A student team studying mechanical weed control needs a small self-driving field robot. It follows the lanes between rows of sunflower, finds weeds, and signals each one by light and sound to a person walking behind. On other days the same robot must carry an interchangeable tool, such as a small seeder.

It works in dry weather on tilled soil with clods, in dust and morning dew. It drives alone, so anyone nearby must be able to stop it by hand without stooping. That must halt the wheels and leave the computers running. Spent energy stores must be replaceable at the field edge without taking bodywork off. Two people carry the robot and load it into a car.

One robot is built a year. The maker is a university workshop for sheet metal, machining and small plastic parts. Hard moulds are out of the question, and students assemble and service the robot with hand tools.

| Need | Target or limit |
|---|---|
| Crop rows | 0.75 m apart |
| Headland for turning into the next lane | 1.5 m deep |
| Size without tool, wheels straight | at most 450 wide, 950 long, 1,050 mm high |
| Mass without tool | at most 25 kg |
| Tool carried | 10 kg |
| Top speed | at least 6 km/h |
| Running time at hard work | at least 30 min |
| Slope on soft soil, with tool | 10% |
| Rise under any one wheel, all wheels still on the ground | 80 mm |
| Ground clearance | at least 45 mm |
| Stopping distance from top speed | at most 1 m |

**Design reasoning**

**What the field asks**

I plan on 21 kg, and on 32 kg with the tool and some soil. The load cases are 3 g on all wheels, a 400 N knock on one tyre, and 100 N sideways on whatever stands highest.

**1. Turning inside 1.5 m: steer both axles**

- The wheelbase is 450 mm and the track 330. At full lock the inner wheels stand at 35° and the outer at 20°, so the middle turns on 225 / tan 35° + 143.5 = 465 mm.
- The loop into the next lane is 0.40 + 0.75 = 1.15 m deep, which leaves 0.35 m for leaving the row.
- Steering one axle only gives a radius of 450 / tan 35° + 143.5 = 786 mm and a loop of about 2.2 m. It loses.
- Skid steering loses too. With a wheelbase longer than the track, the wheels would drag sideways further than they roll.

**2. Where the tool goes: between the axles**

- Hung 0.5 m behind the middle, 10 kg would lift 10 × 275 / 450 = 6 kg off the front axle, over half its load.
- So the frame parts in the middle and the tool bolts in between. Each joint has two dowels and four M6 screws.
- At 3 g, with all 32 kg taken at the joint, the moment is 471 N × 0.225 m = 106 N m. Over 94 mm of bolt spacing that is about 560 N on each lower screw.
- The two frame halves are built from the same pieces. Only the rear one carries the arch.

**3. Four wheels on clods: two rolling axles, balanced**

- A rigid frame would lift a wheel. With only one axle rolling, the body would follow the other: 14° on an 80 mm rise.
- Here both axles roll ±10°. A rocker in each half and one lengthwise rod make the angles equal and opposite, so the body takes the mean, 7°.
- If an axle's whole load comes on one wheel, the link carries 157 N × 165 / 71 = 365 N. I size the linkage for 460 N, an estimate for clods at speed.
- Four coil-over dampers steady the roll and end its travel.

**4. Drive: one motor and differential per axle**

- Four wheel motors would double the power electronics and gearing. Two identical axle modules need one spare of each kind.
- Each module has a 100 W motor with a 26:1 gearbox and a 27:54 gear pair. 10,400 rpm becomes 200 rpm at 185 mm wheels, or 7 km/h.
- Need: a 10% slope, with rolling drag also taken as a tenth of the weight, asks 63 N × 0.0925 / 2 = 2.9 N m per axle. Accelerating at 1 m/s² as well asks 4.4.
- Supply: 4 N m rated, and 9 at the 25 A limit.
- The 8 mm stainless half shafts then see 4.5 N m, about 66 MPa of shear at their 3 mm cross hole.
- The differential is open, so a spinning wheel takes its axle's pull. The other axle still drives.

**5. Steering force**

One large-scale servo per axle pushes two tie rods. Turning at a stand with the tool is estimated at 2.1 N m, and at 3.1 with the lugs bedded in. The servo gives 2.2 rated and 6.4 at stall. A 400 N knock at the middle of a tyre reaches 400 N × 21.5 mm × 48 / 82 = 5 N m, below the stall torque. On the tyre's outer edge the same knock would reach about 13 N m and force the servo back through its steel gears. This stays open: the steering lever needs a servo saver, which isn't in the model yet.

**6. Frame**

- The sides are flat 3 mm 5052 sheet, joined by milled 6061 flanges and hangers.
- The outer hangers sit on rails 36 mm deep. At 3 g one rail bends with 151 N × 114 mm / 648 mm³ = 27 MPa; the sheet yields at 190, or 160 at worst.
- The tyre knock is the harder case, estimated at up to 170 MPa near a dowel slot. A 35 mm sweep at the rail's root spreads it. The weakest sheet would still yield, so the rails must be deeper or thicker.
- The upper hanger dowels stand in slots, because two round holes would not accept the scatter in dowel spacing.

**7. Eyes, signals and the stop**

- A laser scanner hangs upside down at the nose, where it sees the stems. Four ultrasonic and four point laser sensors look sideways from the corners.
- An arch of 20 × 1.5 tube, its top bar 890 mm up, carries two cameras, the beacon, a 76 mm stop button in reach without stooping, and the compass box, whose lamps and buzzer face the person behind.
- At 100 N sideways a leg bends with 50 N × 0.302 m = 15 N m, or 40 MPa in the 6061-T6 tube and about 55 at its pin hole.
- The button drops the relays of motors and servos, and each motor then brakes into 0.39 ohm. The computers stay on.

**8. Energy and leads**

- Three packs of 11.1 V and 5 Ah share only their minus: one for each drive, one for the electronics. They slide in through windows in the frame's sides, under the covers' rim.
- Long leads run in two looms on the body posts. Module leads have slack loops for the roll. A tool brings its own longer balance rod and leads.

**Making one robot**

- End covers: 1.5 mm ASA, vacuum formed over one plug for both ends, with 3° of draft.
- Middle cover and white panels: laser cut ASA, bent hot where they curve.
- Frame sides, trays, decks, module pans and lids: laser cut 5052, bent on the brake where they need it. Dowel holes and slots are cut in one set-up on the mill.
- Hangers, gear housings, carriers, knuckles and rockers: milled 6061-T6. Both bush seats of a carrier are bored in one pass, so that its kingpins line up.
- Shafts, pins and rods: turned stainless steel. Gears: hobbed and hardened alloy steel.
- Camera housings, seats and the compass box: printed PA12, which gives one-off hollow and tilted shapes without a mould.
- Bought: motors, differentials, servos, joints, bearings, wheels, dampers, sensors, computers, packs and the warning label.

**Assembly and service**

1. Close each greased gear case, then add the pivot bars, plain side and pan with fan and servo. Fit carriers, half shafts, knuckles and tie rods; then boards and lid.
2. Build and join the frame halves. Hang the modules on their pivot pins; fit dampers, rockers and balance rod.
3. Fit decks, computers, scanner, corner sensors and wheels.
4. Bolt on the equipped arch, then the covers, then the packs.

The arch stays on in service. The front cover slides off, and the middle cover lifts 60 mm and follows it.

**Check against the brief**

- Rows and width: met. 409 mm over the stub axles leaves 170 mm each side.
- Length and height: met, 824 and about 945 mm.
- Mass: 21 kg planned, perhaps 23; to be weighed.
- Carrying: 10.5 kg each, but the model has no handles yet, and whether 945 mm fits the car must be asked.
- Tool of 10 kg: met on paper for the drive; the frame first needs its stronger rails. Steering at a stand with the lugs bedded in asks 3.1 N m, above the servo's rated 2.2, so with a tool the controller must turn the wheels only while the robot rolls.
- Headland: met without a tool, 1.15 m. Missed with one: 200 mm of tool length makes the loop 1.64 m, so the robot must reverse once or skip a lane. The team has yet to say whether that will do.
- Top speed: met at the packs' nominal voltage, 7 × 11.1 / 12 = 6.5 km/h; to be tested near empty, where 9.9 V gives only 5.8, a miss. The gear pair needs a lower ratio.
- Running time: to be tested. 55 Wh against about 95 W per pack gives 35 min from full to empty, less what the brakes still to be added will draw. Under 30 it needs larger packs.
- Slope: met in torque, 2.9 N m against 4; grip on soft soil to be tested.
- Rise under one wheel: met, 330 × sin 20° = 113 mm.
- Clearance: met, 54 mm under the kingpin screws and 55 under the scanner when it is tilted fully down.
- Stopping: estimated at 0.5 m on the level; to be tested. Missed on a firm slope without the brakes named below.
- Dust and dew: not met yet. There are fan filters and sealed bearings, but the universal joints need boots and the boards varnish. The cases are not watertight, so rain ends the day.

Weak spots, all still open:

- There is no parking brake. On firm ground the robot creeps down a 10% slope at an estimated 0.15 m/s, though the stop button must halt the wheels: on a slope that need is missed. Before release each motor needs a spring-applied brake that opens only while the stop circuit is live; room for it in the case has to be found, and the model still lacks it.
- The tall arch lets a steady push of 21 × 9.81 × 190 / 890 = 44 N at the top bar tip the bare robot, perhaps onto someone's feet. A yellow label on the back of the compass box, 66 × 22 mm, warns against leaning on the arch, but is no cure. Ballast up to the 25 kg limit would raise the 44 N only to 52, so the arch must also be lower, with the stop button still in reach.
- The scanner is the first thing to meet a bank. Its guard starts 104 mm up; a skid must go beneath.

design.py (build123d, millimetres) builds the pieces and their assembly, and ends with product, the parts list, where each made piece names the folder of its shop programs. Its other words: bodies: what moves as one, the first standing still; joins: how the copies of a body hold; joints: a tree, each at 0 in the pose drawn; stops: copies that meet at the end of a range; loops: pins that close a linkage; couples: gears, screws, belts and cables; rolls: how it runs on the floor; springs: their two ends; cables: drawn only; order: each copy with the way it comes from, and how far; show: about six seconds of the product at work; along: threaded on before the wire is fixed; carries: the load of its use; yearly: how many are made in a year; spec: the ratings, loads, sizes and flows of such a product; drives: what moves each axis; tools: tool points with their payload. Part 1 of 4:

FILE: design.py
"""Autonomous field robot: two steered and driven axle modules under a frame that parts in the middle.

The nose points to -y. Frame pieces are drawn where they lie in the front half, module pieces about the middle of
their axle with +y toward the centre joint. The rear half is the front half turned half a turn about z.
Joints and cables are left and right as the robot drives; handed pieces, as one sees them who faces their end of it.
"""
from collections import defaultdict
from functools import cache
from math import acos, atan2, cos, degrees, dist, pi, radians, sin, sqrt, tan

from build123d import *


X, Y, Z = Vector(1, 0, 0), Vector(0, 1, 0), Vector(0, 0, 1)
SIDES = (1, -1)

# Fits and fasteners
CLEAR = {3: 3.4, 4: 4.5, 5: 5.5, 6: 6.6}
PITCH = {3: 0.5, 4: 0.7, 5: 0.8, 6: 1, 8: 1.25}
CLINCH_HOLE = {3: 4.2, 4: 5.4, 5: 6.4}
PILOT = 2.3  # for 2.9 tapping screws
LEAD_IN = 0.4
END_PLAY = 0.1
RUN_PLAY = 0.05
PRESS = 0.02  # what a seat is smaller than the seal, bush or pin in it
BEARING_PRESS = 0.016  # M7 seats
# Every screw, stud and pin in a metal thread that has no lock nut is set with medium threadlocker.
SHEET, PLATE = 2, 3

# Covers
WALL, DRAFT = 1.5, 3
RIM_Z, TOP_Z = 220, 382
LAP_Y, SEAM_Y, KINK_Y = 45, 97, 100  # the end covers run on under the middle cover
SLOPE, NOSE_Y, NOSE_R = 4.5, -224, 178
NOSE_Z = TOP_Z - NOSE_R / cos(radians(SLOPE)) + (NOSE_Y + KINK_Y) * tan(radians(SLOPE))
SLOPE_LENGTH = (-NOSE_Y - KINK_Y + NOSE_R * sin(radians(SLOPE))) / cos(radians(SLOPE))
SECTION_DEPTH = 168
WAIST = (124, 163, 55)  # half width of the flat top, half width and depth of the shoulder
SLOPE_ROWS = [(0.25, (121, 166, 55)), (0.5, (118, 171, 56)), (0.75, (115, 176, 57))]
NOSE_ROWS = [(SLOPE, (113, 179, 58)), (15, (112, 180, 58)), (25, (110, 180, 59)), (35, (108, 180, 60)), (45, (104, 180, 61)),
             (55, (98, 179, 63)), (65, (88, 178, 66)), (75, (75, 177, 69)), (86, (60, 176, 72))]
FLARE = [(150, 128), (198, 121), (200, 100)]  # x and radius of the flare round a wheel opening
FLARE_EDGE, OPENING_R = 10, FLARE[-1][1]
MIDDLE_T = 3
CREASE_R = 10
MIDDLE_LINE = [(171.5, RIM_Z), (165.5, 340, CREASE_R), (153, 370, CREASE_R), (134, TOP_Z + MIDDLE_T / 2, CREASE_R)]  # 1 to 3 clear of the end covers' shoulders
PANEL_T, PANEL_FLAT = 1, SLOPE_LENGTH - 0.5
PANEL_HALF = (123, 106, 63)  # at the seam, the corner and the nose
PANEL_CORNER, PANEL_END = 61, 81  # degrees round the nose
POST_X, POST_Y, POST_D, POST_PIN, POST_TIP = 88, 63, 14, 8, 395
STAY_X, STAY_ANGLE, STAY_SPAN, STAY_HOLE, POST_HOLE = 70, 38, (40, 85), 5, POST_PIN + 1
SLOT_LEAD, POST_PAD = (3, 6), (POST_PIN + 0.1, 16, 2)  # the foam pad is 3 thick before the clip squeezes it
CONE_D, CONE_RIM, CONE_H = 36, 1, 7  # lifts an end cover that comes in up to 5 low

# Wheels
AXLE_Y, WHEEL_R, WHEEL_X, TYRE_WIDTH = -225, 92.5, 165, 70
RIM_R, RIM_WIDTH, LUGS, LUG_HEIGHT = 53, 60, 18, 5
WHEEL_HEX = 23  # hexagon of large model wheels

# Scanner, sensor rail and corner brackets
SCANNER_W, SCANNER_DEPTH, SCANNER_H = 102, 105, 152  # SICK LMS100
SCANNER_Y, SCANNER_Z = -359, 58
SCANNER_STUD, SCANNER_PIVOT = (-342, 132), (-322, 186)
SCANNER_SOCKETS = [(x, SCANNER_Y + 40) for x in (-28, 0, 28)]  # M12
GUARD_Z = (104, 129)
RAIL_Z = (118, 156, 208)  # foot of the cheeks, foot of the wings, top
RAIL_END = 131
CORNER_X, CORNER_Y, CORNER_Z, CORNER_R = (96, 167), (-408, -360), (124, 210), 42
CORNER_MID = sum(CORNER_Y) / 2
CORNER_SCREWS, CORNER_BACK_END = [(122, 173), (122, 191)], 114
SONAR_Z, SONAR_D, SONAR_X = 155, 30, (99, 182)
LASER_Z, LASER_SCREWS = 193, [(139, 187), (154, 199)]

# Arch and its equipment
ARCH_Y, ARCH_X, ARCH_TOP, ARCH_R = 26, 175, 890, 70
TUBE_D, TUBE_WALL = 20, 1.5
KNEE_Z, ANKLE_Z, FOOT_X, FOOT_Z, FOOT_FLAT = 455, 335, 191, 215, 60
FOOT_T, FOOT_L, FOOT_RUNOUT, FOOT_LEAD = 14, 70, 5, 4  # across the flats, up to the shoulder, the flats' root radius and the chamfer
SPIGOT_D, SPIGOT_L, SPIGOT_FILLET, SPIGOT_LEAD = TUBE_D - 2 * TUBE_WALL - 0.3, 42, 0.8, 1  # a bond line of 0.15 in the leg
LEG_Z, FOOT_PIN_Z = FOOT_Z + FOOT_L + 1, 301  # the pin sets the leg's end just above the spigot's fillet
SPRING_PIN_D, SPRING_PIN_WALL, SPRING_PIN_SLOT = 4, 0.8, 0.5  # ISO 8752
FOOT_BOLTS, ROOT_BOLTS, OUTRIGGER_T = (224, 266), (176, 208, 240), 12  # M6: the feet grip up to 180 N on the top bar
CLAMP_X, CLAMP_WIDTH, CLAMP_PITCH, CLAMP_GAP, CLAMP_EAR = 91, 9, 30, 0.5, 5
BEACON_X, BEACON_Z, BEACON_TILT, BEACON_SCREWS = 115, 904, 9, [(6, 24), (6, -24)]
STOP_X, STOP_AHEAD, STOP_Z, STOP_TILT, STOP_TRAVEL = -116, 34, 901, -18, 4
STOP_BOLT_HOLE, DOME_D, SEAT_T, BEACON_FLUTES = 4.2, 76, 4, 20
BOX_W, BOX_DEPTH, BOX_Z, BOX_WALL, BOX_BOLT_X = 78, 50, (831, 916), 2.5, 22
CAMERA_AT, CAMERA_AHEAD, CAMERA_OUT = (143, -8, 696), 24, 11
CAMERA_W, CAMERA_DEPTH, CAMERA_L, CAMERA_CLAMP_Z = 48, 44, 90, 662
TIE_Z, TIE_W = 312, 7.6
THIN_TIES, THIN_TIE_W = [(ARCH_Y, 468), (ARCH_Y + 6.5, 805)], 2.5
HOOD_H, SCANNER_DISPLAY = 64, ((-18, 18), (148, 181), 7)
COVER_NOTCH = ((ARCH_Y - 9, ARCH_Y + 9), (RIM_Z - 10, FOOT_BOLTS[1] + 11), 7)
LASER_X = sum(x for x, z in LASER_SCREWS) / 2
LASER_HOLES = [(x - LASER_X, side * (z - LASER_Z)) for x, z in LASER_SCREWS for side in SIDES]
CLIP_Z = TOP_Z + MIDDLE_T + PANEL_T + 0.9
BEACON_LEAD = (-8, 22)
COMPASS_SCREWS, COMPASS_BOSS = [(-17, 858), (17, 858)], 9
COMPASS_LEAD = (-4, 52)
SIGNAL_LEAD = (51, 881)
SIDE_LAMPS, BUZZER_AT = [(-21, 896), (21, 896)], (0, 876)
LABEL, LABEL_AT = (66, 22, 0.5), (0, 853)  # warns against leaning on the arch
CAMERA_CUBE, C_MOUNT, GLASS_R = 29, 25.4, 11
CAMERA_SCREWS, CAMERA_LID_SCREWS = [(0, -50), (0, -76)], [(-20.7, 0), (20.7, 0)]

# Axle module: case
CASE_X, CASE_Y, CASE_Z = 70, (-45, 86), (22, 92)  # 140 x 131 x 70 inside
SIDE_T, LOBE = 8, 32
CASE_OUT = CASE_X + SIDE_T
CASE_EDGE = CASE_X + SIDE_T / 2
PAN_SCREW_Z, LID_SCREW_Y = (52, 78), (-28, 48)
ROLL_ABOVE = 37
ROLL_Z = WHEEL_R + ROLL_ABOVE
ROLL_RANGE = 10
BAR_T, BAR_H, BAR_BOSS, BAR_EAR = 10, 24, 13, 10
BAR_Y = (CASE_Y[0] + BAR_T / 2, CASE_Y[1] - BAR_T / 2)
BAR_SCREW_Z = (ROLL_ABOVE - 7, ROLL_ABOVE + 7)
FAN_AT, FAN_SIZE, FAN_T, FAN_PITCH, FILTER_T = (16, -5), 50, 10, 40, 2
BOARD_T, STANDOFF_L = 1.6, 8
SHELF_Z, SHELF_STANDOFF_L = 62.5, 6
BRIDGE_BOARD, BRIDGE_BOARD_Y = (120, 72), -6
AXLE_BOARD, AXLE_BOARD_Y = (70, 50), 57
BOARD_MARGIN, BOARD_CORNER = 4.5, 2
GROMMET, SMALL_GROMMET = (25, 19, 31, 6.2), (12, 8, 16, 4)  # hole, bore, flange, and the hole pierced in the skin
FAN_LEAD, POT_LEAD = (-54, 56), (24, 48)
CASE_GROMMETS = [(-47, 75), (47, 75)]

# Axle module: drive
GEAR_MODULE, PINION_TEETH, RING_TEETH, BACKLASH = 1, 27, 54, 0.06
MOTOR_Z = GEAR_MODULE * (PINION_TEETH + RING_TEETH) / 2
MOTOR_X, MOTOR_D, MOTOR_BOSS, MOTOR_PCD, MOTOR_WALL = -48, 36, 22, 28, 4
GEARBOX_L, CAN_L, ENCODER_L = 33, 57, 14
SHAFT_D, SHAFT_FLAT = 8, 3
KEY_W, KEY_L, KEY_MID, KEY_DEPTHS = 3, 16, 13, (1.8, 1.4)  # DIN 6885 A; the depths in shaft and hub
KEY_FLOOR, KEY_ROOF = SHAFT_D / 2 - KEY_DEPTHS[0], SHAFT_D / 2 + KEY_DEPTHS[1]
PINION_X, PINION_FACE, PINION_HUB, PINION_FILLET = -69.5, 9, (18, 7.5), 0.8
RING_X, RING_FACE, RING_BORE, RING_PCD = -69, 8, 18, 27
DIFF_D, DIFF_L, SPIDER_RATIO = 33, 22, 18 / 10
DIFF_MID = RING_X + RING_FACE + DIFF_L / 2
DIFF_BEARING, WHEEL_BEARING, SHAFT_BEARING = (15, 24, 5, 17.9), (10, 26, 8, 15.1), (8, 16, 5, 10.6)  # 6802, F6000, 688
BEARING_FLANGE, SEAL, SUNK_HEAD = (28, 2), (8, 16, 5), 6.72
DIFF_FLOAT, HUB_FLOAT = 0.4, 0.2  # so that no screw or nut clamps a pair of bearings through its balls
DIFF_BEARING_X = (-75, -38 + DIFF_FLOAT)
PINION_JOURNAL = (DIFF_BEARING[0], PINION_X - DIFF_BEARING_X[0])
HOUSING_END, HOUSING_TOP, HOUSING_BOSS = -25, 62, 21
HOUSING_SCREWS = [(y, z) for y in (-25, 25) for z in (-25, 55)]
HOUSING_DOWELS, DOWEL_SEATS = [(-26, 32), (26, 32)], (4 - PRESS, 4.02)
KINGPIN_X, KNUCKLE_FACE, KNUCKLE_BACK = 143.5, 40, 21  # 367 over the knuckles
KNUCKLE_W, KNUCKLE_H, KNUCKLE_GAP, KNUCKLE_TIP, KNUCKLE_LEAD = 33, 48, 29, -9, 1
JOINT_D, JOINT_HALF, JOINT_SOCKET, JOINT_PIN = 16, 20, 11, 15  # DIN 808 universal joint
KINGPIN_BUSH, PIVOT_BUSH = (6, 8, 8, 12, 1), (10, 16, 10, 22, 3)  # bore, seat, length, flange, its thickness
CARRIER_W, CARRIER_FOOT, CARRIER_EAR = 26, 10, 8
FORK_Z = KNUCKLE_H / 2 + KINGPIN_BUSH[4] + END_PLAY
CARRIER_SCREWS = [(y, z) for y in (-8, 8) for z in (-15, 15)]
SHOULDER_L = 10  # ISO 7379
ADAPTER_L, ADAPTER_PIN, WHEEL_WEB = 8, 3, 3
WHEEL_WEB_X = KINGPIN_X + KNUCKLE_FACE + ADAPTER_L
SHAFT_GAP, SHAFT_FLAT_L = 3, 14.5
SHAFT_LENGTH = {side: KINGPIN_X - JOINT_HALF + JOINT_SOCKET - 0.5 - side * DIFF_MID - SHAFT_GAP for side in SIDES}

# Axle module: steering
ARM_BALL, ARM_T = (-30, 82), 6  # the arms lean in by 20 degrees, for Ackermann angles with both axles steered; arm and ball end stay 8 from the wheel
BALL_BOSS = (7.6, 1.5)  # lets a ball end swing and tilt
BALL_Z = -ARM_T / 2 - BALL_BOSS[1] - 4
SERVO_Y, SERVO_RANGE = 38, 48  # turns the inner wheel 35 degrees and the outer 20; at 38 the arm meets the side plate, and the joint bears 45
LEVER_BALL, LEVER_T, LEVER_PCD = (8.5, 48), 5, 20
LEVER_Z = -ARM_T / 2
SERVO_Z = CASE_Z[0] - SHEET
SERVO_X, SERVO_W, SERVO_NOSE, SERVO_BACK, SERVO_DISC = (-16.5, 49.5), 30, 11, 41, (28, 3)
SERVO_EAR_X, SERVO_EAR_T, SERVO_EAR_PITCH = (-21, 54), 4, 18
SERVO_BLOCK_H, SERVO_BLOCK_FOOT, SERVO_BEAD_Z = 10, 8, 45
ROD_END_L, ROD_THREAD, ROD_ENGAGED = 27, 15, 8  # each end can be set 2 in or out
TIE_ROD_L = dist((KINGPIN_X + ARM_BALL[0], ARM_BALL[1]), (LEVER_BALL[0], SERVO_Y + LEVER_BALL[1])) - 2 * (ROD_END_L + ROD_THREAD - ROD_ENGAGED)
POT_SCREWS, POT_LIFT, POT_T, KINGPIN_HEAD = [(-17, -7), (-17, 7)], 4, 6, 2.5

# Frame
FRAME_X, FRAME_Z, RAIL_FOOT, WAIST_END = 80, (88, 250), 214, -130
RAIL_ROOT_R = 35  # a side's rail carries the outer hanger, and runs into the waist in this sweep
FRAME_OUT = FRAME_X + PLATE
FLANGE_T, FLANGE_FOOT, HANGER_T = 10, 105, 8
PIVOT_FLOAT, PIVOT_WASHER = 1, (10.5, 20, 2)  # the outer hanger locates a module both ways; in the inner one it floats
HANGER_Y = (AXLE_Y + CASE_Y[0] - SHEET - PIVOT_BUSH[4] - END_PLAY, AXLE_Y + CASE_Y[1] + SHEET + PIVOT_BUSH[4] + PIVOT_FLOAT + HANGER_T)  # back faces
HANGER_MID = [y - HANGER_T / 2 for y in HANGER_Y]
FLANGE_SCREW_Z, HANGER_SCREW_Z, HANGER_DOWEL_Z = (116, 176, 236), (227, 237), (219.5, 244.5)
DOWEL_SLOT_L = 5  # a hanger's lower dowel sets its place; the upper one, in a slot of the frame side, only keeps it upright
FLANGE_BOLTS, FLANGE_DOWEL, FLANGE_DOWEL_SEATS = [(52, 124), (52, 218)], (60, 158), (6 - PRESS, 6 + RUN_PLAY)
DECK_SCREW_X = 42
P_CLIP, P_CLIP_TAB = (5.1, 8.4, 9), (10, 1, 4.3)  # bore, outside and width; from the lead to the screw, thickness and hole
LOOM_CLIP, LOOM_CLIP_TAB, LOOM_SCREW_Z = (18, 20.8, 12), (17, 2.8, 5.3), 352
RAIL_SCREWS = [(x, z) for x in (-16, 16) for z in (158, 188)]
TRAY_Z, TRAY_Y, TRAY_SCREW_Y, TRAY_SCREW_Z = 116, (-124, -12), (-104, -32), 99
PACK, PACK_Y, STRAP_W, STRAP_T = (138, 44, 32), (-42, -93), 20, 1.2
MAT_T = 1.5
PACK_STOP_X, PACK_STOP_H, PACK_STOP_SCREWS = (-78, -20), 12, [(x, sum(PACK_Y) / 2) for x in (-62, -36)]
PACK_SOCKETS, SOCKET_BODY, SOCKET_PITCH, SOCKET_H = [(103.5, -80), (103.5, -116)], (17, 11.2), 25, 11  # XT60 panel socket
PLUG, PLUG_DEPTH = (15.6, 8.2, 36), 4
CONVERTER, CONVERTER_Y, CONVERTER_SCREWS = (135, 37, 25), -236, [(x, y) for x in (-60, 60) for y in (-12, 12)]
DECK_Z, DECK_X, DECK_END = FRAME_Z[1] + SHEET, 122, -292
BUFFERS, BUFFER_H = [(x, y) for x in (-108, 108) for y in (-283, -149)], 15
PC_SIZE, PC_X, PC_Y, PC_PITCH = (117, 112, 39), 62, -216, 95
PC_PORTS, RADIO_PORTS, PC_PORT_Z = (-32, 0, 32), (-45, -30, -15, 0, 15, 30, 45), 15
DECK_BOARD, DECK_BOARD_Y = (144, 80), -52
DECK_GROMMETS = [(-47, -109), (47, -109)]
GYRO_AT, GYRO_PITCH = (100, -28), 30
GYRO_CASE, RECEIVER_CASE, ADAPTER_CASE = (26, 16), (34, 13), (24, 18)
LCD_Z, LCD_WINDOW, LCD_SCREW_X, BUTTON_Z, BUTTON_X = 176, (32, 10), 38, 138, (-4, 15, 34)
SWITCH_X = -29
LOCAL_PANEL_Y = -384

# Suspension
DAMPER_X, DAMPER_LOW, DAMPER_TOP, DAMPER_EYE = 100, 41, 238, 9.5
DAMPER_L = DAMPER_TOP - WHEEL_R - DAMPER_LOW
DAMPER_STROKE = 17.45  # each way
DAMPER_BLOCK_Y = (-11, -23)
SPRING_D, SPRING_WIRE, SPRING_FREE, SPRING_SEATS = 20, 1.8, 86, (12, 27)
SPRING_L = DAMPER_L - sum(SPRING_SEATS)
SPACER_L, ROCKER_T, ROCKER_ARM, ROCKER_SIDE, NOTCH_X = 12, 8.5, 30, 25, 35
SPACER_FOOT, SPACER_NECK = 10, 3  # the foot's diameter, and the length of the neck under the ball
ROCKER_BUSH, ROCKER_POST_L, ROCKER_POST_HEAD = (12, 14, 9, 20, 1), 10, (18, 5)
STEM_RELIEF, STEM_STEP_Y = 0.5, -20  # room under the rocker's stem for the link's shank at full roll
SLEEVE_BORE = 5.1  # of the ball spacer and the rocker's post, which their M5 screws centre
LINK_Y = HANGER_MID[1] - ROCKER_ARM - AXLE_Y
LINK_Z = CASE_Z[1] + SPACER_L + 4
ROCKER_Z = WHEEL_R + LINK_Z + 4 + BALL_BOSS[1]
SILL_Z = ROCKER_Z - ROCKER_BUSH[4] - RUN_PLAY
LINK_ROD_L = 35
BALANCE_ROD_L = -2 * HANGER_MID[1] - 2 * (ROD_END_L + ROD_THREAD - ROD_ENGAGED)
# An implement takes the middle cover's place. It brings a balance rod, and leads across the joint, that are longer by its own length.

# Plugs on the boards
BRIDGE_PLUGS = {"supply": (-43, 20), "motor": (43, 21), "servo": (-51, 9), "link": (-4, -30)}
AXLE_PLUGS = {"bus": (-28, 0), "link": (0, -19), "servo thermistor": (-22, 20), "motor thermistor": (-13, 20), "fan": (-4, 20), "potentiometer": (6.5, 20), "encoder": (19.5, 20)}
POWER_PLUGS = {"pack 1": (52, 32), "pack 2": (58, 6), "pack 3": (58, -27), "front drive": (-10, 6), "rear drive": (-10, -27), "stop": (-56, -32),
               "switch": (14, 32), "converter in": (-2, 32), "converter out": (-20, 32), "hub": (-38, 30), "computer": (-56, 26), "radio": (-60, 11)}
HUB_PLUGS = {"front left sonar": (56, -33), "front left laser": (43, -33), "front left computer": (28, -33), "scanner": (13, -33), "front bus": (-8, -33),
             "front right computer": (-28, -33), "front right laser": (-43, -33), "front right sonar": (-56, -33),
             "rear left sonar": (56, 33), "rear left laser": (43, 33), "supply": (29, 33), "rear bus": (9, 33), "panel": (-12, 33), "rear adapter": (-28, 33),
             "rear right laser": (-43, 33), "rear right sonar": (-56, 33),
             "front adapter": (-62, 16), "compass": (-62, 2), "implement bus": (-57, -14), "gyroscope": (62, 16), "signals": (62, 2), "beacon": (62, -12)}
POLE_PITCH = 7.2  # XT60


# ---------------------------------------------------------------- features

def at_x(x):
    """Sketch plane across x; its coordinates are y and z."""
    return Plane.YZ.offset(x)


def at_y(y):
    """Sketch plane across y; its coordinates are x and z, and it faces -y."""
    return Plane.XZ.offset(-y)


def at_z(z):
    return Plane.XY.offset(z)


def grid(us, vs):
    return [(u, v) for u in us for v in vs]


def both(size):
    return (-size, size)


def polar(radius, angle):
    return (radius * cos(radians(angle)), radius * sin(radians(angle)))


def bolt_circle(diameter, count, start=45):
    return [polar(diameter / 2, start + 360 * k / count) for k in range(count)]


def block(xs, ys, zs, mode=Mode.ADD):
    with Locations(Vector(*(sum(span) / 2 for span in (xs, ys, zs)))):
        Box(*(abs(b - a) for a, b in (xs, ys, zs)), mode=mode)


def pad(plane, us, vs, radius, amount, mode=Mode.ADD):
    """A rectangle with round corners, extruded from the plane."""
    with BuildSketch(plane) as outline:
        with Locations((sum(us) / 2, sum(vs) / 2)):
            RectangleRounded(abs(us[1] - us[0]), abs(vs[1] - vs[0]), radius)
    extrude(outline.sketch, amount, dir=plane.z_dir, mode=mode)


def pocket(plane, us, vs, radius, amount):
    pad(plane, us, vs, radius, amount, Mode.SUBTRACT)


def bosses(plane, points, diameter, amount, mode=Mode.ADD):
    with BuildSketch(plane) as circles:
        with Locations(*points):
            Circle(diameter / 2)
    extrude(circles.sketch, amount, dir=plane.z_dir, mode=mode)


def holes(plane, points, diameter, amount):
    bosses(plane, points, diameter, amount, Mode.SUBTRACT)


def countersinks(plane, points, diameter, width, way):
    for point in points:
        with Locations(Plane(plane.from_local_coords(point), z_dir=plane.z_dir * way)):
            Cone(diameter / 2 + width, diameter / 2, width, align=(Align.CENTER, Align.CENTER, Align.MIN), mode=Mode.SUBTRACT)


def seats(plane, points, diameter, amount):
    """Bores with a lead-in at the mouth."""
    holes(plane, points, diameter, amount)
    countersinks(plane, points, diameter, LEAD_IN, amount)


def outline_of(plane, corners):
    """A polygon; a third number at a corner is its radius."""
    with BuildSketch(plane) as outline:
        with BuildLine():
            Polyline([corner[:2] for corner in corners], close=True)
        make_face()
        for u, v, radius in (corner for corner in corners if len(corner) == 3):
            fillet(outline.vertices().sort_by_distance((u, v, 0))[0], radius)
    return outline.sketch


def profile(plane, corners, amount, mode=Mode.ADD):
    extrude(outline_of(plane, corners), amount, dir=plane.z_dir, mode=mode)


def mirrored(corners):
    """The corners of one half of an outline, completed about u = 0."""
    return corners + [(-u, *rest) for u, *rest in reversed(corners) if u]


def turned(corners, plane=Plane.XY, mode=Mode.ADD):
    """A section of (radius, height) corners, revolved about the plane's normal."""
    section = Plane(plane.origin, plane.x_dir, -plane.y_dir)
    revolve(outline_of(section, corners), Axis(plane.origin, plane.z_dir), mode=mode)


def stepped(steps, start=0, bore=0, edge=LEAD_IN):
    """The section of a shaft of (diameter, length) steps, chamfered at both ends."""
    corners, z = [], start
    for diameter, length in steps:
        corners += [(diameter / 2, z), (diameter / 2, z + length)]
        z += length
    first, last = corners[0][0], corners[-1][0]
    return [(bore / 2, start), (first - edge, start), (first, start + edge), *corners[1:-1], (last, z - edge), (last - edge, z), (bore / 2, z)]


def hexagon(plane, across_flats, amount, mode=Mode.ADD):
    with BuildSketch(plane) as outline:
        RegularPolygon(across_flats / 2, 6, major_radius=False)
    extrude(outline.sketch, amount, dir=plane.z_dir, mode=mode)


def folded(plane, middle, thickness, amount):
    """Sheet along a middle line. The inside bend radius is a corner's third number, or else one thickness."""
    points = [Vector(corner[:2]) for corner in middle]
    ways = [(b - a).normalized() for a, b in zip(points, points[1:])]
    faces = {side: [] for side in SIDES}
    for corner, point, before, after in zip(middle, points, [ways[0], *ways], [*ways, ways[-1]]):
        mitre = Z.cross(before + after) * (thickness / 2 / (1 + before.dot(after)))
        turn, inside = before.cross(after).Z, (*corner, thickness)[2]
        for side in SIDES:
            radius = [inside if turn * side > 0 else inside + thickness] if abs(turn) > 1e-6 else []
            faces[side].append((*tuple(point + mitre * side)[:2], *radius))
    profile(plane, faces[1] + faces[-1][::-1], amount)


CENTRE = [(0, 0)]


# ---------------------------------------------------------------- covers

def on_nose(angle, radius=NOSE_R):
    """The plane that touches the round of the nose, so many degrees ahead of its top."""
    out = Vector(0, -sin(radians(angle)), cos(radians(angle)))
    return Plane(Vector(0, NOSE_Y, NOSE_Z) + out * radius, X, out)


def across(top):
    """The section plane that stands square on a plane of the top."""
    return Plane(top.origin, X, -top.y_dir)


def cover_section(plane, row, inset, depth=SECTION_DEPTH, spread=0):
    """Flat top, round shoulders and drafted sides, so far inside the outer skin."""
    flat, side, drop = row[0] + spread, row[1] + spread - inset, row[2]
    lean = tan(radians(DRAFT))
    foot = side + (depth - drop) * lean
    with BuildSketch(plane) as section:
        with BuildLine():
            Line((-flat, -inset), (flat, -inset))
            for s in SIDES:
                Bezier((s * flat, -inset), (s * (flat + side) / 2, -inset), (s * (side - lean * drop / 2), -(drop + inset) / 2), (s * side, -drop))
                Line((s * side, -drop), (s * foot, -depth))
            Line((-foot, -depth), (foot, -depth))
        make_face()
    return section.sketch


@cache
def end_cover_body(inset, lap=LAP_Y):
    """The solid under an end cover's skin: waist, sloping bonnet, round nose and the two wheel flares."""
    bonnet = on_nose(SLOPE)
    waist = cover_section(Plane((0, -KINK_Y, TOP_Z), X, -Y), WAIST, inset)
    slope = [cover_section(across(bonnet).offset(-(1 - part) * SLOPE_LENGTH), row, inset) for part, row in SLOPE_ROWS]
    nose = [cover_section(across(on_nose(angle)), row, inset) for angle, row in NOSE_ROWS]
    (root_x, root_r), (edge_x, edge_r), (lip_x, lip_r) = FLARE
    dish = (lip_x - edge_x) / (edge_r - lip_r)
    with BuildPart() as body:
        extrude(waist, KINK_Y - lap, dir=Y)
        loft([waist, *slope, nose[0]])
        loft(nose)
        for side in SIDES:
            turned([(0, root_x), (root_r - inset, root_x), (edge_r - inset, edge_x - inset * (1 - dish), FLARE_EDGE - inset), (0, lip_x + lip_r * dish - inset)],
                   Plane((0, NOSE_Y, NOSE_Z), -Z, X * side))
    return body.part


COVER_SLOT = mirrored([(POST_HOLE / 2, -POST_Y), (POST_HOLE / 2, -LAP_Y - SLOT_LEAD[1]), (POST_HOLE / 2 + 2 * SLOT_LEAD[0], SLOT_LEAD[1] - LAP_Y)])


def make_end_cover():
    outside, room = end_cover_body(0), end_cover_body(WALL, LAP_Y - 5)
    with BuildPart() as cover:
        add(outside)
        split(bisect_by=at_z(RIM_Z))
        add(room, mode=Mode.SUBTRACT)
        holes(at_x(-220), [(NOSE_Y, NOSE_Z)], 2 * OPENING_R, 440)
        holes(at_z(TOP_Z + 1), grid(both(POST_X), [-POST_Y]), POST_HOLE, -5)
        for x in both(POST_X):  # open slots: the cover slides out lengthwise from under the middle cover
            profile(Plane((x, 0, TOP_Z + 1)), COVER_SLOT, -5, Mode.SUBTRACT)
        holes(on_nose(STAY_ANGLE).offset(1), grid(both(STAY_X), [0]), STAY_HOLE, -5)
    return cover.part


def make_middle_cover():
    """A flat blank, bent hot over a form."""
    with BuildPart() as cover:
        folded(at_y(SEAM_Y), mirrored(MIDDLE_LINE), MIDDLE_T, 2 * SEAM_Y)
        holes(at_z(TOP_Z), grid(both(POST_X), both(POST_Y)), POST_HOLE, MIDDLE_T)
        pocket(at_x(-200), *COVER_NOTCH, 400)  # for the arch's outriggers
    return cover.part


def make_end_panel():
    """Sponsor panel: a flat blank with its corners cut off, bent hot round the nose."""
    bonnet = on_nose(SLOPE)
    rolled = lambda angle: NOSE_R * radians(angle - SLOPE)
    at_tangent = PANEL_HALF[0] + (PANEL_HALF[1] - PANEL_HALF[0]) * PANEL_FLAT / (PANEL_FLAT + rolled(PANEL_CORNER))
    strip = lambda plane, half: outline_of(plane, mirrored([(half, 0), (half, PANEL_T)]))
    with BuildPart() as panel:
        loft([strip(across(bonnet).offset(-PANEL_FLAT), PANEL_HALF[0]), strip(across(bonnet), at_tangent)])
        for a0, a1, w0, w1 in ((SLOPE, PANEL_CORNER, at_tangent, PANEL_HALF[1]), (PANEL_CORNER, PANEL_END, *PANEL_HALF[1:])):
            loft([strip(across(on_nose(a0 + (a1 - a0) * k / 8)), w0 + (w1 - w0) * k / 8) for k in range(9)])
        holes(on_nose(STAY_ANGLE).offset(2), grid(both(STAY_X), [0]), STAY_HOLE, -4)
    return panel.part


def make_middle_panel():
    with BuildPart() as panel:
        pad(Plane.XY, both(PANEL_HALF[0]), both(SEAM_Y), 2, PANEL_T)
        holes(Plane.XY, grid(both(POST_X), both(POST_Y)), POST_HOLE, PANEL_T)
    return panel.part


# ---------------------------------------------------------------- wheels (axis z, outboard up)

def make_tyre():
    half, bead, crown = TYRE_WIDTH / 2, RIM_WIDTH / 2 - 2, WHEEL_R - LUG_HEIGHT
    with BuildPart() as lug:
        profile(at_x(crown - 14), [(-12, 1), (-4, 1), (13, half), (5, half)], 22)
        turned([(crown - 10, 0), (WHEEL_R, 0), (WHEEL_R, half - 2.5, 8), (crown - 10, half - 2.5)], Plane.XY.rotated((0, 0, 180)), Mode.INTERSECT)
    with BuildPart() as tyre:
        turned([(RIM_R, -bead), (RIM_R + 4, -bead), (RIM_R + 12, -half, 8), (crown, -half, 14), (crown, half, 14), (RIM_R + 12, half, 8), (RIM_R + 4, bead), (RIM_R, bead)])
        add([Rot(Z=360 * (k + 0.25 * side) / LUGS) * bar for k in range(LUGS) for side, bar in zip(SIDES, (lug.part, lug.part.mirror(Plane.XY)))])  # chevron tread
    return tyre.part


def make_rim():
    half, web = RIM_WIDTH / 2, WHEEL_WEB_X - WHEEL_X
    with BuildPart() as rim:
        turned([(RIM_R - 3, -half), (RIM_R + 4, -half), (RIM_R + 4, 2 - half), (RIM_R, 2 - half), (RIM_R, half - 2), (RIM_R + 4, half - 2), (RIM_R + 4, half),
                (RIM_R - 3, half), (RIM_R - 6, web + WHEEL_WEB), (4.1, web + WHEEL_WEB), (4.1, web - 6), (17, web - 6), (20, web - 3), (RIM_R - 3, web - 3)])
        hexagon(at_z(web), WHEEL_HEX + 0.1, -6, Mode.SUBTRACT)
        holes(Plane.XY, bolt_circle(68, 6, 0), 23, half)  # spokes
    return rim.part


# ---------------------------------------------------------------- nose

def make_scanner():
    """Hung upside down: the housing, with its round front and square back."""
    r, top = SCANNER_W / 2, SCANNER_Z + SCANNER_H
    back = SCANNER_Y - r + SCANNER_DEPTH
    with BuildPart() as scanner:
        bosses(at_z(top), [(0, SCANNER_Y)], SCANNER_W, HOOD_H - SCANNER_H)
        profile(at_z(top), mirrored([(r, SCANNER_Y), (r, back, 5)]), HOOD_H - SCANNER_H)
        pocket(at_y(SCANNER_Y - r + 5), *SCANNER_DISPLAY, 6)
        with BuildSketch(at_z(top - 4)):  # seam under the top plate
            with Locations((0, SCANNER_Y)):
                Rectangle(2 * SCANNER_W, 2 * SCANNER_W)
                Circle(r - 0.6, mode=Mode.SUBTRACT)
            with Locations((0, (SCANNER_Y + back - 5) / 2)):
                RectangleRounded(SCANNER_W - 1.2, back - SCANNER_Y + 3.8, 4.4, mode=Mode.SUBTRACT)
        extrude(amount=-0.8, mode=Mode.SUBTRACT)
        bosses(at_z(top), SCANNER_SOCKETS, 14, 10)
        for side in SIDES:
            holes(at_x(side * r), [SCANNER_STUD, SCANNER_PIVOT], 5, -side * 10)
    return scanner.part


def make_scanner_hood():
    with BuildPart() as hood:
        turned([(0, 0), (46, 0, 5), (46, 17), (43, 19), (33, HOOD_H - 12), (48, HOOD_H - 6), (48, HOOD_H), (0, HOOD_H)], Plane((0, SCANNER_Y, SCANNER_Z)))
    return hood.part


def make_scanner_display():
    front = SCANNER_Y - SCANNER_W / 2
    with BuildPart() as display:
        pad(at_y(front + 5), *SCANNER_DISPLAY, 1.5)
        bosses(at_y(front + 3.5), grid((-11, 0, 11), [156]) + grid(both(11), [168]), 6, 0.8)  # status lamps
        pocket(at_y(front + 3.5), both(4), (165, 177), 1, -0.8)  # digit
    return display.part


def make_scanner_cap():
    """Rubber cap of the service socket."""
    with BuildPart() as cap:
        pad(at_y(SCANNER_Y - SCANNER_W / 2 + 2), both(6.5), (GUARD_Z[1] + 1, GUARD_Z[1] + 15), 4, 5)
        holes(at_z(GUARD_Z[0]), [(0, SCANNER_Y)], SCANNER_W, 50)
    return cap.part


def make_scanner_guard():
    inner, end = SCANNER_W / 2 + PLATE, SCANNER_PIVOT[0] + 10
    with BuildPart() as guard:
        with BuildSketch(at_z(GUARD_Z[0])):
            with Locations((0, SCANNER_Y + 50)):
                SlotCenterToCenter(100, 2 * (inner + PLATE), rotation=90)
                SlotCenterToCenter(100, 2 * inner, rotation=90, mode=Mode.SUBTRACT)
        extrude(amount=100)
        profile(at_x(-70), [(SCANNER_Y - 70, GUARD_Z[0]), (end, GUARD_Z[0], 8), (end, SCANNER_PIVOT[1] + 10, 8), (end - 20, SCANNER_PIVOT[1] + 10, 8),
                            (SCANNER_STUD[0] - 12, GUARD_Z[1], 4), (SCANNER_Y - 70, GUARD_Z[1])], 140, Mode.INTERSECT)
        holes(at_x(-70), [SCANNER_STUD, SCANNER_PIVOT], CLEAR[5], 140)
        for angle in both(7):
            holes(Plane((0, SCANNER_Y, sum(GUARD_Z) / 2 + 3), z_dir=(*polar(1, angle - 90), 0)), CENTRE, 6, 70)
    return guard.part


def make_wing_nut():
    with BuildPart() as nut:
        turned([(0, 0), (9, 0), (7, 14, 2), (0, 14)])
        profile(at_y(2.5), mirrored([(6, 2), (21, 8, 4), (21, 20, 5), (10, 20, 3), (5, 12)]), 5)
        holes(Plane.XY, CENTRE, 5, 20)
    return nut.part


def make_sensor_rail():
    """A hat of plate: its cheeks hold the scanner or the local panel, its wings the corner brackets."""
    cheek, back, wing = (SCANNER_W + PLATE) / 2, HANGER_Y[0] - HANGER_T - PLATE / 2, CORNER_Y[1] + PLATE / 2
    low, step, top = RAIL_Z
    swing = degrees(atan2(SCANNER_STUD[1] - SCANNER_PIVOT[1], SCANNER_STUD[0] - SCANNER_PIVOT[0]))
    with BuildPart() as rail:
        folded(at_z(low), mirrored([(RAIL_END, wing), (cheek, wing), (cheek, back)]), PLATE, top - low)
        pocket(at_x(-RAIL_END), (wing - 20, wing + 7), (low - 10, step), 2, 2 * RAIL_END)
        holes(at_x(-70), [SCANNER_PIVOT], CLEAR[5], 140)
        with BuildSketch(at_x(-70)):
            with Locations(SCANNER_STUD):
                SlotCenterToCenter(4, CLEAR[5], rotation=swing + 90)  # levels the scanner by 2 degrees each way
        extrude(amount=140, mode=Mode.SUBTRACT)
        holes(at_y(back + 5), RAIL_SCREWS, CLEAR[5], 10)
        pocket(at_y(back + 5), both(14), (low - 20, ROLL_Z + 14), 10, 10)  # clears the pivot pin
        holes(at_y(wing + 5), mirrored(CORNER_SCREWS), CLEAR[4], 10)
    return rail.part


def make_corner_bracket_right():
    (inner, outer), (front, back), (low, top) = CORNER_X, CORNER_Y, CORNER_Z
    half = SHEET / 2
    with BuildPart() as bracket:
        folded(at_z(low), [(inner, front + half), (outer - half, front + half), (outer - half, back - half), (CORNER_BACK_END, back - half)], SHEET, top - low)
        profile(at_y(back), [(inner, low, 3), (outer, low), (outer, top), (inner, top, CORNER_R)], back - front, Mode.INTERSECT)
        holes(at_x(outer), [(CORNER_MID, SONAR_Z)], SONAR_D + 0.5, -SHEET)
        pocket(at_x(outer), (back - 23, back - 11), (LASER_Z - 9, LASER_Z + 9), 3, -SHEET)  # the laser's window
        holes(at_y(back), CORNER_SCREWS, CLINCH_HOLE[4], SHEET)
        holes(at_y(back), LASER_SCREWS, CLEAR[3], SHEET)
    return bracket.part


def make_corner_bracket_left():
    right = make_corner_bracket_right()
    with BuildPart() as bracket:
        mirror(right, Plane.YZ)
    return bracket.part


def make_sonar():
    """Axis z, 0 at the bracket's outer face."""
    tail, face = (x - CORNER_X[1] for x in SONAR_X)
    with BuildPart() as sonar:
        turned([(0, tail - 11), (6, tail - 11), (6, tail), (SONAR_D / 2, tail, 2), (SONAR_D / 2, face, 1.5), (12, face), (12, face - 1), (0, face - 1)])
    return sonar.part


def make_point_laser():
    """Back on z = 0, looking along x. It is the same both ways up, for either side."""
    with BuildPart() as laser:
        pad(Plane.XY, (-14, 14), both(13), 2, 23)
        pad(at_x(14), both(8), (10, 20), 2, 3)  # lens hood
        holes(Plane.XY, LASER_HOLES, 3, 8)
    return laser.part


# ---------------------------------------------------------------- arch

ARCH_LINE = mirrored([(FOOT_X, LEG_Z), (FOOT_X, ANKLE_Z), (ARCH_X, KNEE_Z), (ARCH_X, ARCH_TOP)])
BEACON_SEAT = Plane(Pos(BEACON_X, ARCH_Y, BEACON_Z) * Rot(Y=BEACON_TILT))
STOP_SEAT = Plane(Pos(STOP_X, ARCH_Y - STOP_AHEAD, STOP_Z) * Rot(Y=STOP_TILT))
BOX_FRONT = ARCH_Y + TUBE_D / 2
BOX_BACK = BOX_FRONT + BOX_DEPTH
BOX_SCREWS = grid(both(BOX_W / 2 - 5), (BOX_Z[0] + 5, BOX_Z[1] - 5))


def camera_top(side):
    """The mouth of a camera housing; the camera looks down its normal."""
    return Plane(Pos(side * CAMERA_AT[0], *CAMERA_AT[1:]) * Rot(X=-CAMERA_AHEAD) * Rot(Y=-side * CAMERA_OUT))


def make_arch():
    with BuildPart() as arch:
        with BuildLine(at_y(ARCH_Y)) as path:
            FilletPolyline(ARCH_LINE, radius=ARCH_R)
        with BuildSketch(Plane((FOOT_X, ARCH_Y, LEG_Z))):
            Circle(TUBE_D / 2)
            Circle(TUBE_D / 2 - TUBE_WALL, mode=Mode.SUBTRACT)
        sweep(path=path.line)
        holes(at_x(-FOOT_X - TUBE_D), [(ARCH_Y, FOOT_PIN_Z)], SPRING_PIN_D, 2 * (FOOT_X + TUBE_D))
        holes(at_y(BOX_FRONT + 1), grid(both(BOX_BOLT_X), [ARCH_TOP]), PILOT, 5)
        holes(bar_clamp(-1).offset(-TUBE_D), CENTRE, STOP_BOLT_HOLE, 2 * TUBE_D)
    return arch.part


def make_arch_foot():
    """Solid bar with two flats, which carries the leg's bending down to the outrigger; its spigot stands in the tube."""
    r, spigot, top = TUBE_D / 2, SPIGOT_D / 2, FOOT_L + SPIGOT_L
    with BuildPart() as foot:
        turned([(0, 0), (r - FOOT_LEAD, 0), (r, FOOT_LEAD), (r, FOOT_L), (spigot, FOOT_L, SPIGOT_FILLET), (spigot, top - SPIGOT_LEAD), (spigot - SPIGOT_LEAD, top), (0, top)])
        for side in SIDES:
            pocket(at_y(r), (side * FOOT_T / 2, side * TUBE_D), (-FOOT_RUNOUT, FOOT_FLAT + FOOT_RUNOUT), FOOT_RUNOUT, TUBE_D)
        holes(at_x(-r), [(0, z - FOOT_Z) for z in FOOT_BOLTS], CLEAR[6], TUBE_D)
        holes(at_x(-r), [(0, FOOT_PIN_Z - FOOT_Z)], SPRING_PIN_D, TUBE_D)
    return foot.part


def saddle(plane, height):
    """Half a clamp. The tube runs along the plane's x; the saddle lies on the side of its normal."""
    pad(plane.offset(CLAMP_GAP), both(CLAMP_WIDTH / 2), both(CLAMP_PITCH / 2 + 4.5), 2, height)


def saddle_holes(plane):
    holes(Plane(plane.origin, plane.y_dir, plane.x_dir).offset(-12), CENTRE, TUBE_D, 24)
    holes(plane, grid([0], both(CLAMP_PITCH / 2)), PILOT, 10)


def make_clamp_cap():
    with BuildPart() as cap:
        bosses(at_x(-CLAMP_WIDTH / 2), CENTRE, TUBE_D + 5, CLAMP_WIDTH)
        split(bisect_by=at_z(-CLAMP_GAP), keep=Keep.BOTTOM)
        saddle(Plane(Vector(), X, -Z), CLAMP_EAR - CLAMP_GAP)
        holes(at_x(-CLAMP_WIDTH), CENTRE, TUBE_D, 2 * CLAMP_WIDTH)
        holes(Plane.XY, grid([0], both(CLAMP_PITCH / 2)), CLEAR[3], -CLAMP_EAR)
    return cap.part


def bar_clamp(side):
    return Plane((side * CLAMP_X, ARCH_Y, ARCH_TOP), X, Z)


def leg_clamp(side):
    return Plane((side * ARCH_X, ARCH_Y, CAMERA_CLAMP_Z), Z, X * -side)


def make_beacon_seat():
    with BuildPart() as seat:
        saddle(bar_clamp(1), 20)
        split(bisect_by=BEACON_SEAT, keep=Keep.BOTTOM)
        bosses(BEACON_SEAT, CENTRE, DOME_D - 6, -PLATE)
        holes(BEACON_SEAT, BEACON_SCREWS, CLEAR[4], -PLATE)
        holes(BEACON_SEAT, [BEACON_LEAD], 7, -PLATE)
        saddle_holes(bar_clamp(1))
    return seat.part

def make_beacon():
    r = DOME_D / 2
    with BuildPart() as beacon:
        turned([(0, 0), (r - 2, 0), (r, 3), (r, 8), (r - 1, 9), (r - 2, 29, 10), (0, 32)])
        with Locations((0, 0, 20)), PolarLocations(r + 1.5, BEACON_FLUTES):
            Cylinder(4.5, 20, mode=Mode.SUBTRACT)
        holes(Plane.XY, BEACON_SCREWS, 4, 8)
    return beacon.part


def make_stop_seat():
    """Bolted through the top bar, so that a blow on the button can't turn it."""
    bar = bar_clamp(-1)
    with BuildPart() as seat:
        pad(bar.offset(CLAMP_GAP), (-13, 6), (-STOP_AHEAD - 8, TUBE_D / 2 + 4), 5, 25)
        split(bisect_by=STOP_SEAT, keep=Keep.BOTTOM)
        turned([(0, 0), (24, 0), (24, -SEAT_T), (20, -9), (19, -24), (0, -24)], STOP_SEAT)
        holes(STOP_SEAT.offset(-SEAT_T), CENTRE, 34, -40)
        holes(STOP_SEAT, CENTRE, 22.4, -SEAT_T)  # IEC 60947-5-1 panel hole
        holes(at_x(-CLAMP_X - 14), [(ARCH_Y, ARCH_TOP)], TUBE_D, 22)
        holes(bar, CENTRE, STOP_BOLT_HOLE, TUBE_D)
        holes(bar.offset(TUBE_D / 2 + SEAT_T), CENTRE, 8.5, TUBE_D)
    return seat.part


def make_stop_saddle():
    """Under the top bar, for the nut."""
    foot = at_z(-TUBE_D / 2 - SEAT_T)
    with BuildPart() as washer:
        pad(foot, both(6), both(9), 2, SEAT_T + 3.5)
        holes(at_x(-7), CENTRE, TUBE_D, 14)
        holes(foot, CENTRE, STOP_BOLT_HOLE, TUBE_D)
    return washer.part


def make_stop_switch():
    with BuildPart() as switch:
        turned([(0, -26), (9, -26), (10, -14), (11, -14), (11, 0), (15, 0), (15, 4), (0, 4)])
        holes(at_z(4), CENTRE, 10.1, -4)
        holes(Plane.XY, CENTRE, 14.1, -6 - STOP_TRAVEL)
        for x in both(4):  # terminals
            block((x - 0.4, x + 0.4), both(2.4), (-31, -26))
    return switch.part


def make_stop_collar():
    """The bright dish under the head."""
    r = DOME_D / 2
    with BuildPart() as collar:
        turned([(15, 0), (r + 1, 0, 1.5), (r + 1, 3.5), (r - 0.5, 3.5), (r - 0.5, 1), (15, 1)])
    return collar.part


def make_stop_head():
    r = DOME_D / 2
    with BuildPart() as head:
        turned([(0, -6), (7, -6), (7, 0), (5, 0), (5, 4 + STOP_TRAVEL), (r - 2, 4 + STOP_TRAVEL), (r, 11), (r - 1, 36, 12), (0, 40)])
    return head.part


def make_compass_box():
    inner_x, inner_z = both(BOX_W / 2 - BOX_WALL), (BOX_Z[0] + BOX_WALL, BOX_Z[1] - BOX_WALL)
    floor = at_y(BOX_FRONT + BOX_WALL)
    with BuildPart() as box:
        pad(at_y(BOX_BACK), both(BOX_W / 2), BOX_Z, 5, BOX_DEPTH)
        fillet(box.faces().sort_by(Axis.Y)[0].edges(), 1.5)
        pocket(at_y(BOX_BACK), inner_x, inner_z, 2.5, BOX_DEPTH - BOX_WALL)
        bosses(at_y(BOX_BACK), BOX_SCREWS, 8, BOX_DEPTH - BOX_WALL)
        holes(at_y(BOX_BACK), BOX_SCREWS, PILOT, 12)
        bosses(floor, COMPASS_SCREWS, 8, -COMPASS_BOSS)
        holes(floor, COMPASS_SCREWS, PILOT, -COMPASS_BOSS)
        holes(floor, grid(both(BOX_BOLT_X), [ARCH_TOP]), CLEAR[3], BOX_WALL)
        for x in both(BOX_W / 2 - 4):  # ribs that cradle the top bar
            block((x - 1.5, x + 1.5), (ARCH_Y + 1, BOX_FRONT), (ARCH_TOP - 13, ARCH_TOP + 13))
            holes(at_x(x - 1.5), [(ARCH_Y - 0.05, ARCH_TOP)], TUBE_D, 3)
        holes(at_z(BOX_Z[0]), [COMPASS_LEAD], 12.3, BOX_WALL)
        holes(at_x(BOX_W / 2), [SIGNAL_LEAD], 12.3, -BOX_WALL)
    return box.part


def make_compass_lid():
    with BuildPart() as lid:
        pad(at_y(BOX_BACK), both(BOX_W / 2), BOX_Z, 5, -BOX_WALL)
        holes(at_y(BOX_BACK), BOX_SCREWS, CLEAR[3], -BOX_WALL)
        holes(at_y(BOX_BACK), [*SIDE_LAMPS, BUZZER_AT], 12.3, -BOX_WALL)
    return lid.part


def make_warning_label():
    with BuildPart() as label:
        pad(Plane.XY, both(LABEL[0] / 2), both(LABEL[1] / 2), 2, LABEL[2])
    return label.part


def make_camera_housing_right():
    top, half_w, half_d = camera_top(1), CAMERA_W / 2, CAMERA_DEPTH / 2
    back = Plane(top.from_local_coords((0, half_d, 0)), top.x_dir, -top.y_dir)
    inboard = Plane(top.from_local_coords((-half_w, 0, 0)), top.y_dir, top.x_dir)
    with BuildPart() as housing:
        pad(top, both(half_w), both(half_d), 9, -CAMERA_L)
        saddle(leg_clamp(1), 14)
        profile(at_z(CAMERA_CLAMP_Z - 9), [(ARCH_X - 11, ARCH_Y + 19, 2), (ARCH_X - 20, ARCH_Y + 19, 4), (ARCH_X - 38, ARCH_Y - 40), (ARCH_X - 11, ARCH_Y - 40)], 18)
        profile(inboard.offset(1), [(-12, -CAMERA_L + 6), (12, -CAMERA_L + 6), (12, -1), (-12, -1)], -1.5)
        profile(inboard.offset(-0.5), [(-12, -CAMERA_L + 6), (12, -CAMERA_L + 6), (12, 44, 3), (-12, 6, 6)], -4)  # fin that guards the plug
        pocket(top, both(CAMERA_CUBE / 2 + 3), (3 - half_d, CAMERA_CUBE / 2), 2, 3 - CAMERA_L)
        holes(top, CENTRE, 28.6, -CAMERA_L)
        holes(back, CAMERA_SCREWS, CLEAR[3], 10)
        holes(top, CAMERA_LID_SCREWS, PILOT, -10)
        saddle_holes(leg_clamp(1))
    return housing.part


def make_camera_housing_left():
    right = make_camera_housing_right()
    with BuildPart() as housing:
        mirror(right, Plane.YZ)
    return housing.part


def make_camera_lid():
    with BuildPart() as lid:
        pad(Plane.XY, both(CAMERA_W / 2), both(CAMERA_DEPTH / 2), 9, BOX_WALL)
        holes(Plane.XY, CAMERA_LID_SCREWS, 3.2, BOX_WALL)
        holes(Plane.XY, CENTRE, 12.3, BOX_WALL)
    return lid.part


def make_camera():
    floor = 3 - CAMERA_L
    with BuildPart() as camera:
        pad(at_z(floor), both(CAMERA_CUBE / 2), both(CAMERA_CUBE / 2), 2, 48)
        bosses(at_z(floor), CENTRE, 28, -4)
        holes(at_z(floor - 4), CENTRE, C_MOUNT, 6)
        block(both(7), both(6), (floor + 48, floor + 60))  # network plug
        holes(at_y(CAMERA_CUBE / 2), CAMERA_SCREWS, 3, 6)
    return camera.part


def make_lens_mount():
    """The bright iris ring of a C-mount lens; its shoulder is z = 0."""
    with BuildPart() as mount:
        turned([(GLASS_R, 4), (C_MOUNT / 2, 4), (C_MOUNT / 2, 0), (20, 0, 1), (20, -11, 1), (GLASS_R, -11)])
    return mount.part


def make_lens_barrel():
    with BuildPart() as barrel:
        turned([(GLASS_R, -11), (17, -11), (17, -25), (15.5, -26), (15.5, -29), (16.5, -30), (16.5, -41), (14, -41), (GLASS_R, -37)])
    return barrel.part


def make_lens_glass():
    with BuildPart() as glass:
        with BuildSketch(Plane.XZ):
            with BuildLine():
                Polyline((0, -39), (0, -33), (GLASS_R, -33), (GLASS_R, -37))
                TangentArc((0, -39), (GLASS_R, -37), tangent=(1, 0))
            make_face()
        revolve(axis=Axis.Z)
    return glass.part


# ---------------------------------------------------------------- axle module: case

def board_holes(size, y=0):
    return [(u, v + y) for u, v in grid(*(both(side / 2 - BOARD_MARGIN) for side in size))]


FAN_SCREWS = [(FAN_AT[0] + u, FAN_AT[1] + v) for u, v in grid(both(FAN_PITCH / 2), both(FAN_PITCH / 2))]
SERVO_EARS = grid(SERVO_EAR_X, [SERVO_Y + v for v in both(SERVO_EAR_PITCH / 2)])
SERVO_FEET = [(x + (SERVO_BLOCK_FOOT if x > 0 else -SERVO_BLOCK_FOOT), y) for x, y in SERVO_EARS]
SHELF_STANDOFFS = board_holes(BRIDGE_BOARD, BRIDGE_BOARD_Y) + board_holes(AXLE_BOARD, AXLE_BOARD_Y)
SHELF_SCREW_X = CASE_X - BAR_EAR / 2
SET_SCREW_X = PINION_X + PINION_FACE + PINION_HUB[1] / 2


def module_side(side, pocket_y, pocket_z):
    outer, (front, back), (floor, top) = at_x(side * CASE_OUT), CASE_Y, CASE_Z
    profile(outer, [(front, top), (front, floor, 3), (-LOBE, floor, 5.5), (-LOBE, -LOBE, 8), (LOBE, -LOBE, 8), (LOBE, floor, 5.5), (back, floor, 3), (back, top)], -side * SIDE_T)
    pocket(outer, pocket_y, pocket_z, 6, -side * (SIDE_T - SHEET))
    seats(outer, CENTRE, DIFF_BEARING[1] - BEARING_PRESS, -side * SIDE_T)
    holes(outer, CARRIER_SCREWS, 4, -side * SIDE_T)
    holes(outer, grid(BAR_Y, BAR_SCREW_Z), CLEAR[4], -side * SIDE_T)
    for y, depth in ((front, -9), (back, 9)):
        holes(at_y(y), grid([side * CASE_EDGE], PAN_SCREW_Z), 4, depth)
    holes(at_z(top), grid([side * CASE_EDGE], LID_SCREW_Y), 4, -9)


def make_gear_side():
    with BuildPart() as plate:
        module_side(-1, (34, 73), (28, 80))
        holes(at_x(-CASE_OUT), HOUSING_SCREWS, CLEAR[4], SIDE_T)
        seats(at_x(-CASE_OUT), HOUSING_DOWELS, DOWEL_SEATS[1], SIDE_T)
        seats(at_x(-CASE_X), [(0, MOTOR_Z)], DIFF_BEARING[1] - BEARING_PRESS, -DIFF_BEARING[2])  # the pinion's outer bearing
        holes(at_x(-CASE_X), [(0, MOTOR_Z)], 20, -DIFF_BEARING[2] - 1)
    return plate.part


def make_plain_side():
    with BuildPart() as plate:
        module_side(1, (-32, 73), (36, 77))
        holes(at_z(CASE_Z[1]), [(CASE_EDGE, LINK_Y)], 5, -13)
        holes(at_x(CASE_X), [POT_LEAD], SMALL_GROMMET[0], SHEET)
    return plate.part


def make_pivot_bar():
    shelf = SHELF_Z - ROLL_ABOVE
    with BuildPart() as bar:
        profile(at_y(BAR_T / 2), mirrored([(CASE_X, -BAR_H / 2), (CASE_X, shelf), (CASE_X - BAR_EAR, shelf), (CASE_X - BAR_EAR, BAR_H / 2, 5.5)]), BAR_T)
        block(both(10), (-BAR_T / 2, BAR_BOSS - BAR_T / 2), both(BAR_H / 2))
        holes(at_y(-BAR_T / 2), CENTRE, 8, -BAR_BOSS)
        holes(at_z(shelf), grid(both(SHELF_SCREW_X), [0]), 4, -9)
        for side in SIDES:
            pocket(at_y(BAR_T / 2), (side * 14, side * 55), both(6), 5.5, BAR_T)
            holes(at_x(side * CASE_X), [(0, z - ROLL_ABOVE) for z in BAR_SCREW_Z], 4, -side * 11)
    return bar.part


def make_module_pan():
    (front, back), (floor, top), half = CASE_Y, CASE_Z, SHEET / 2
    edge, lobe, housing, boss = CASE_X - 0.3, LOBE + 6, LOBE + 0.3, HOUSING_BOSS + 0.3
    notch = [(-CASE_OUT, lobe), (-edge, lobe), (-edge, housing), (MOTOR_X + 0.3, housing), (MOTOR_X + 0.3, boss), (HOUSING_END + 0.3, boss)]
    with BuildPart() as pan:
        folded(at_x(-CASE_OUT), [(front - half, top), (front - half, floor - half), (back + half, floor - half), (back + half, top)], SHEET, 2 * CASE_OUT)
        profile(at_z(floor), notch + [(x, -y) for x, y in reversed(notch)], -SHEET, Mode.SUBTRACT)
        block((edge, CASE_OUT), both(lobe), (floor - SHEET, floor), Mode.SUBTRACT)
        holes(at_z(floor), [FAN_AT], FAN_SIZE - 8, -SHEET)
        holes(at_z(floor), FAN_SCREWS, CLINCH_HOLE[4], -SHEET)
        pocket(Plane((0, SERVO_Y, floor)), (SERVO_X[0] - 0.3, SERVO_X[1] + 0.3), both(SERVO_W / 2 + 0.3), 1, -SHEET)
        holes(at_z(floor), SERVO_EARS, 4.3, -SHEET)
        holes(at_z(floor), SERVO_FEET, CLEAR[3], -SHEET)
        holes(at_z(floor), [FAN_LEAD], SMALL_GROMMET[0], -SHEET)
        holes(at_y(back + SHEET), grid(both(CASE_EDGE), PAN_SCREW_Z), 4.3, 200)
        holes(at_y(back + SHEET), [(0, ROLL_ABOVE)], PIVOT_BUSH[0] + 0.6, 200)
        holes(at_y(back + SHEET), CASE_GROMMETS, GROMMET[0], SHEET)
        for x in range(-25, 26, 5):  # air outlets, in the shelter of the inner hanger
            pocket(at_y(back + SHEET), (x - 1.25, x + 1.25), (66, 88), 1.2, SHEET)
    return pan.part


def make_board_shelf():
    """Carries both boards face up, so that every plug is in reach with the lid off."""
    with BuildPart() as shelf:
        pad(Plane.XY, both(CASE_X - 0.3), (CASE_Y[0] + 0.3, CASE_Y[1] - 0.3), 2, SHEET)
        pocket(Plane.XY, both(46), (-34, 22), 8, SHEET)  # for the fan's air
        pocket(Plane.XY, both(22), (42, 74), 8, SHEET)
        for side, (x, _) in zip(both(1), CASE_GROMMETS):
            pocket(Plane.XY, (side * 38, side * 64), (40, 75), 4, SHEET)  # for the leads
            pocket(Plane.XY, (x - 12, x + 12), (CASE_Y[1] - 2.5, CASE_Y[1] + 2), 1, SHEET)
        holes(Plane.XY, [(SET_SCREW_X, 0)], 9, SHEET)
        holes(Plane.XY, grid(both(SHELF_SCREW_X), BAR_Y), 4.3, SHEET)
        holes(Plane.XY, SHELF_STANDOFFS, CLINCH_HOLE[3], SHEET)
    return shelf.part


def make_module_lid():
    notch = SPACER_FOOT / 2 + 0.3
    with BuildPart() as lid:
        pad(Plane.XY, both(CASE_OUT), (CASE_Y[0] - SHEET, CASE_Y[1] + SHEET), 2, SHEET)
        pocket(Plane.XY, (CASE_EDGE - notch, CASE_OUT + notch), (LINK_Y - notch, LINK_Y + notch), SPACER_FOOT / 2, SHEET)  # it comes off with the balance link in place
        holes(Plane.XY, grid(both(CASE_EDGE), LID_SCREW_Y), 4.3, SHEET)
    return lid.part


def make_fan_guard():
    with BuildPart() as guard:
        pad(Plane.XY, both(FAN_SIZE / 2), both(FAN_SIZE / 2), 4, SHEET)
        holes(Plane.XY, grid(both(FAN_PITCH / 2), both(FAN_PITCH / 2)), CLEAR[4], SHEET)
        for y in range(-18, 19, 6):
            pocket(Plane.XY, both(round(sqrt(22 ** 2 - y ** 2))), (y - 2, y + 2), 1.5, SHEET)
    return guard.part
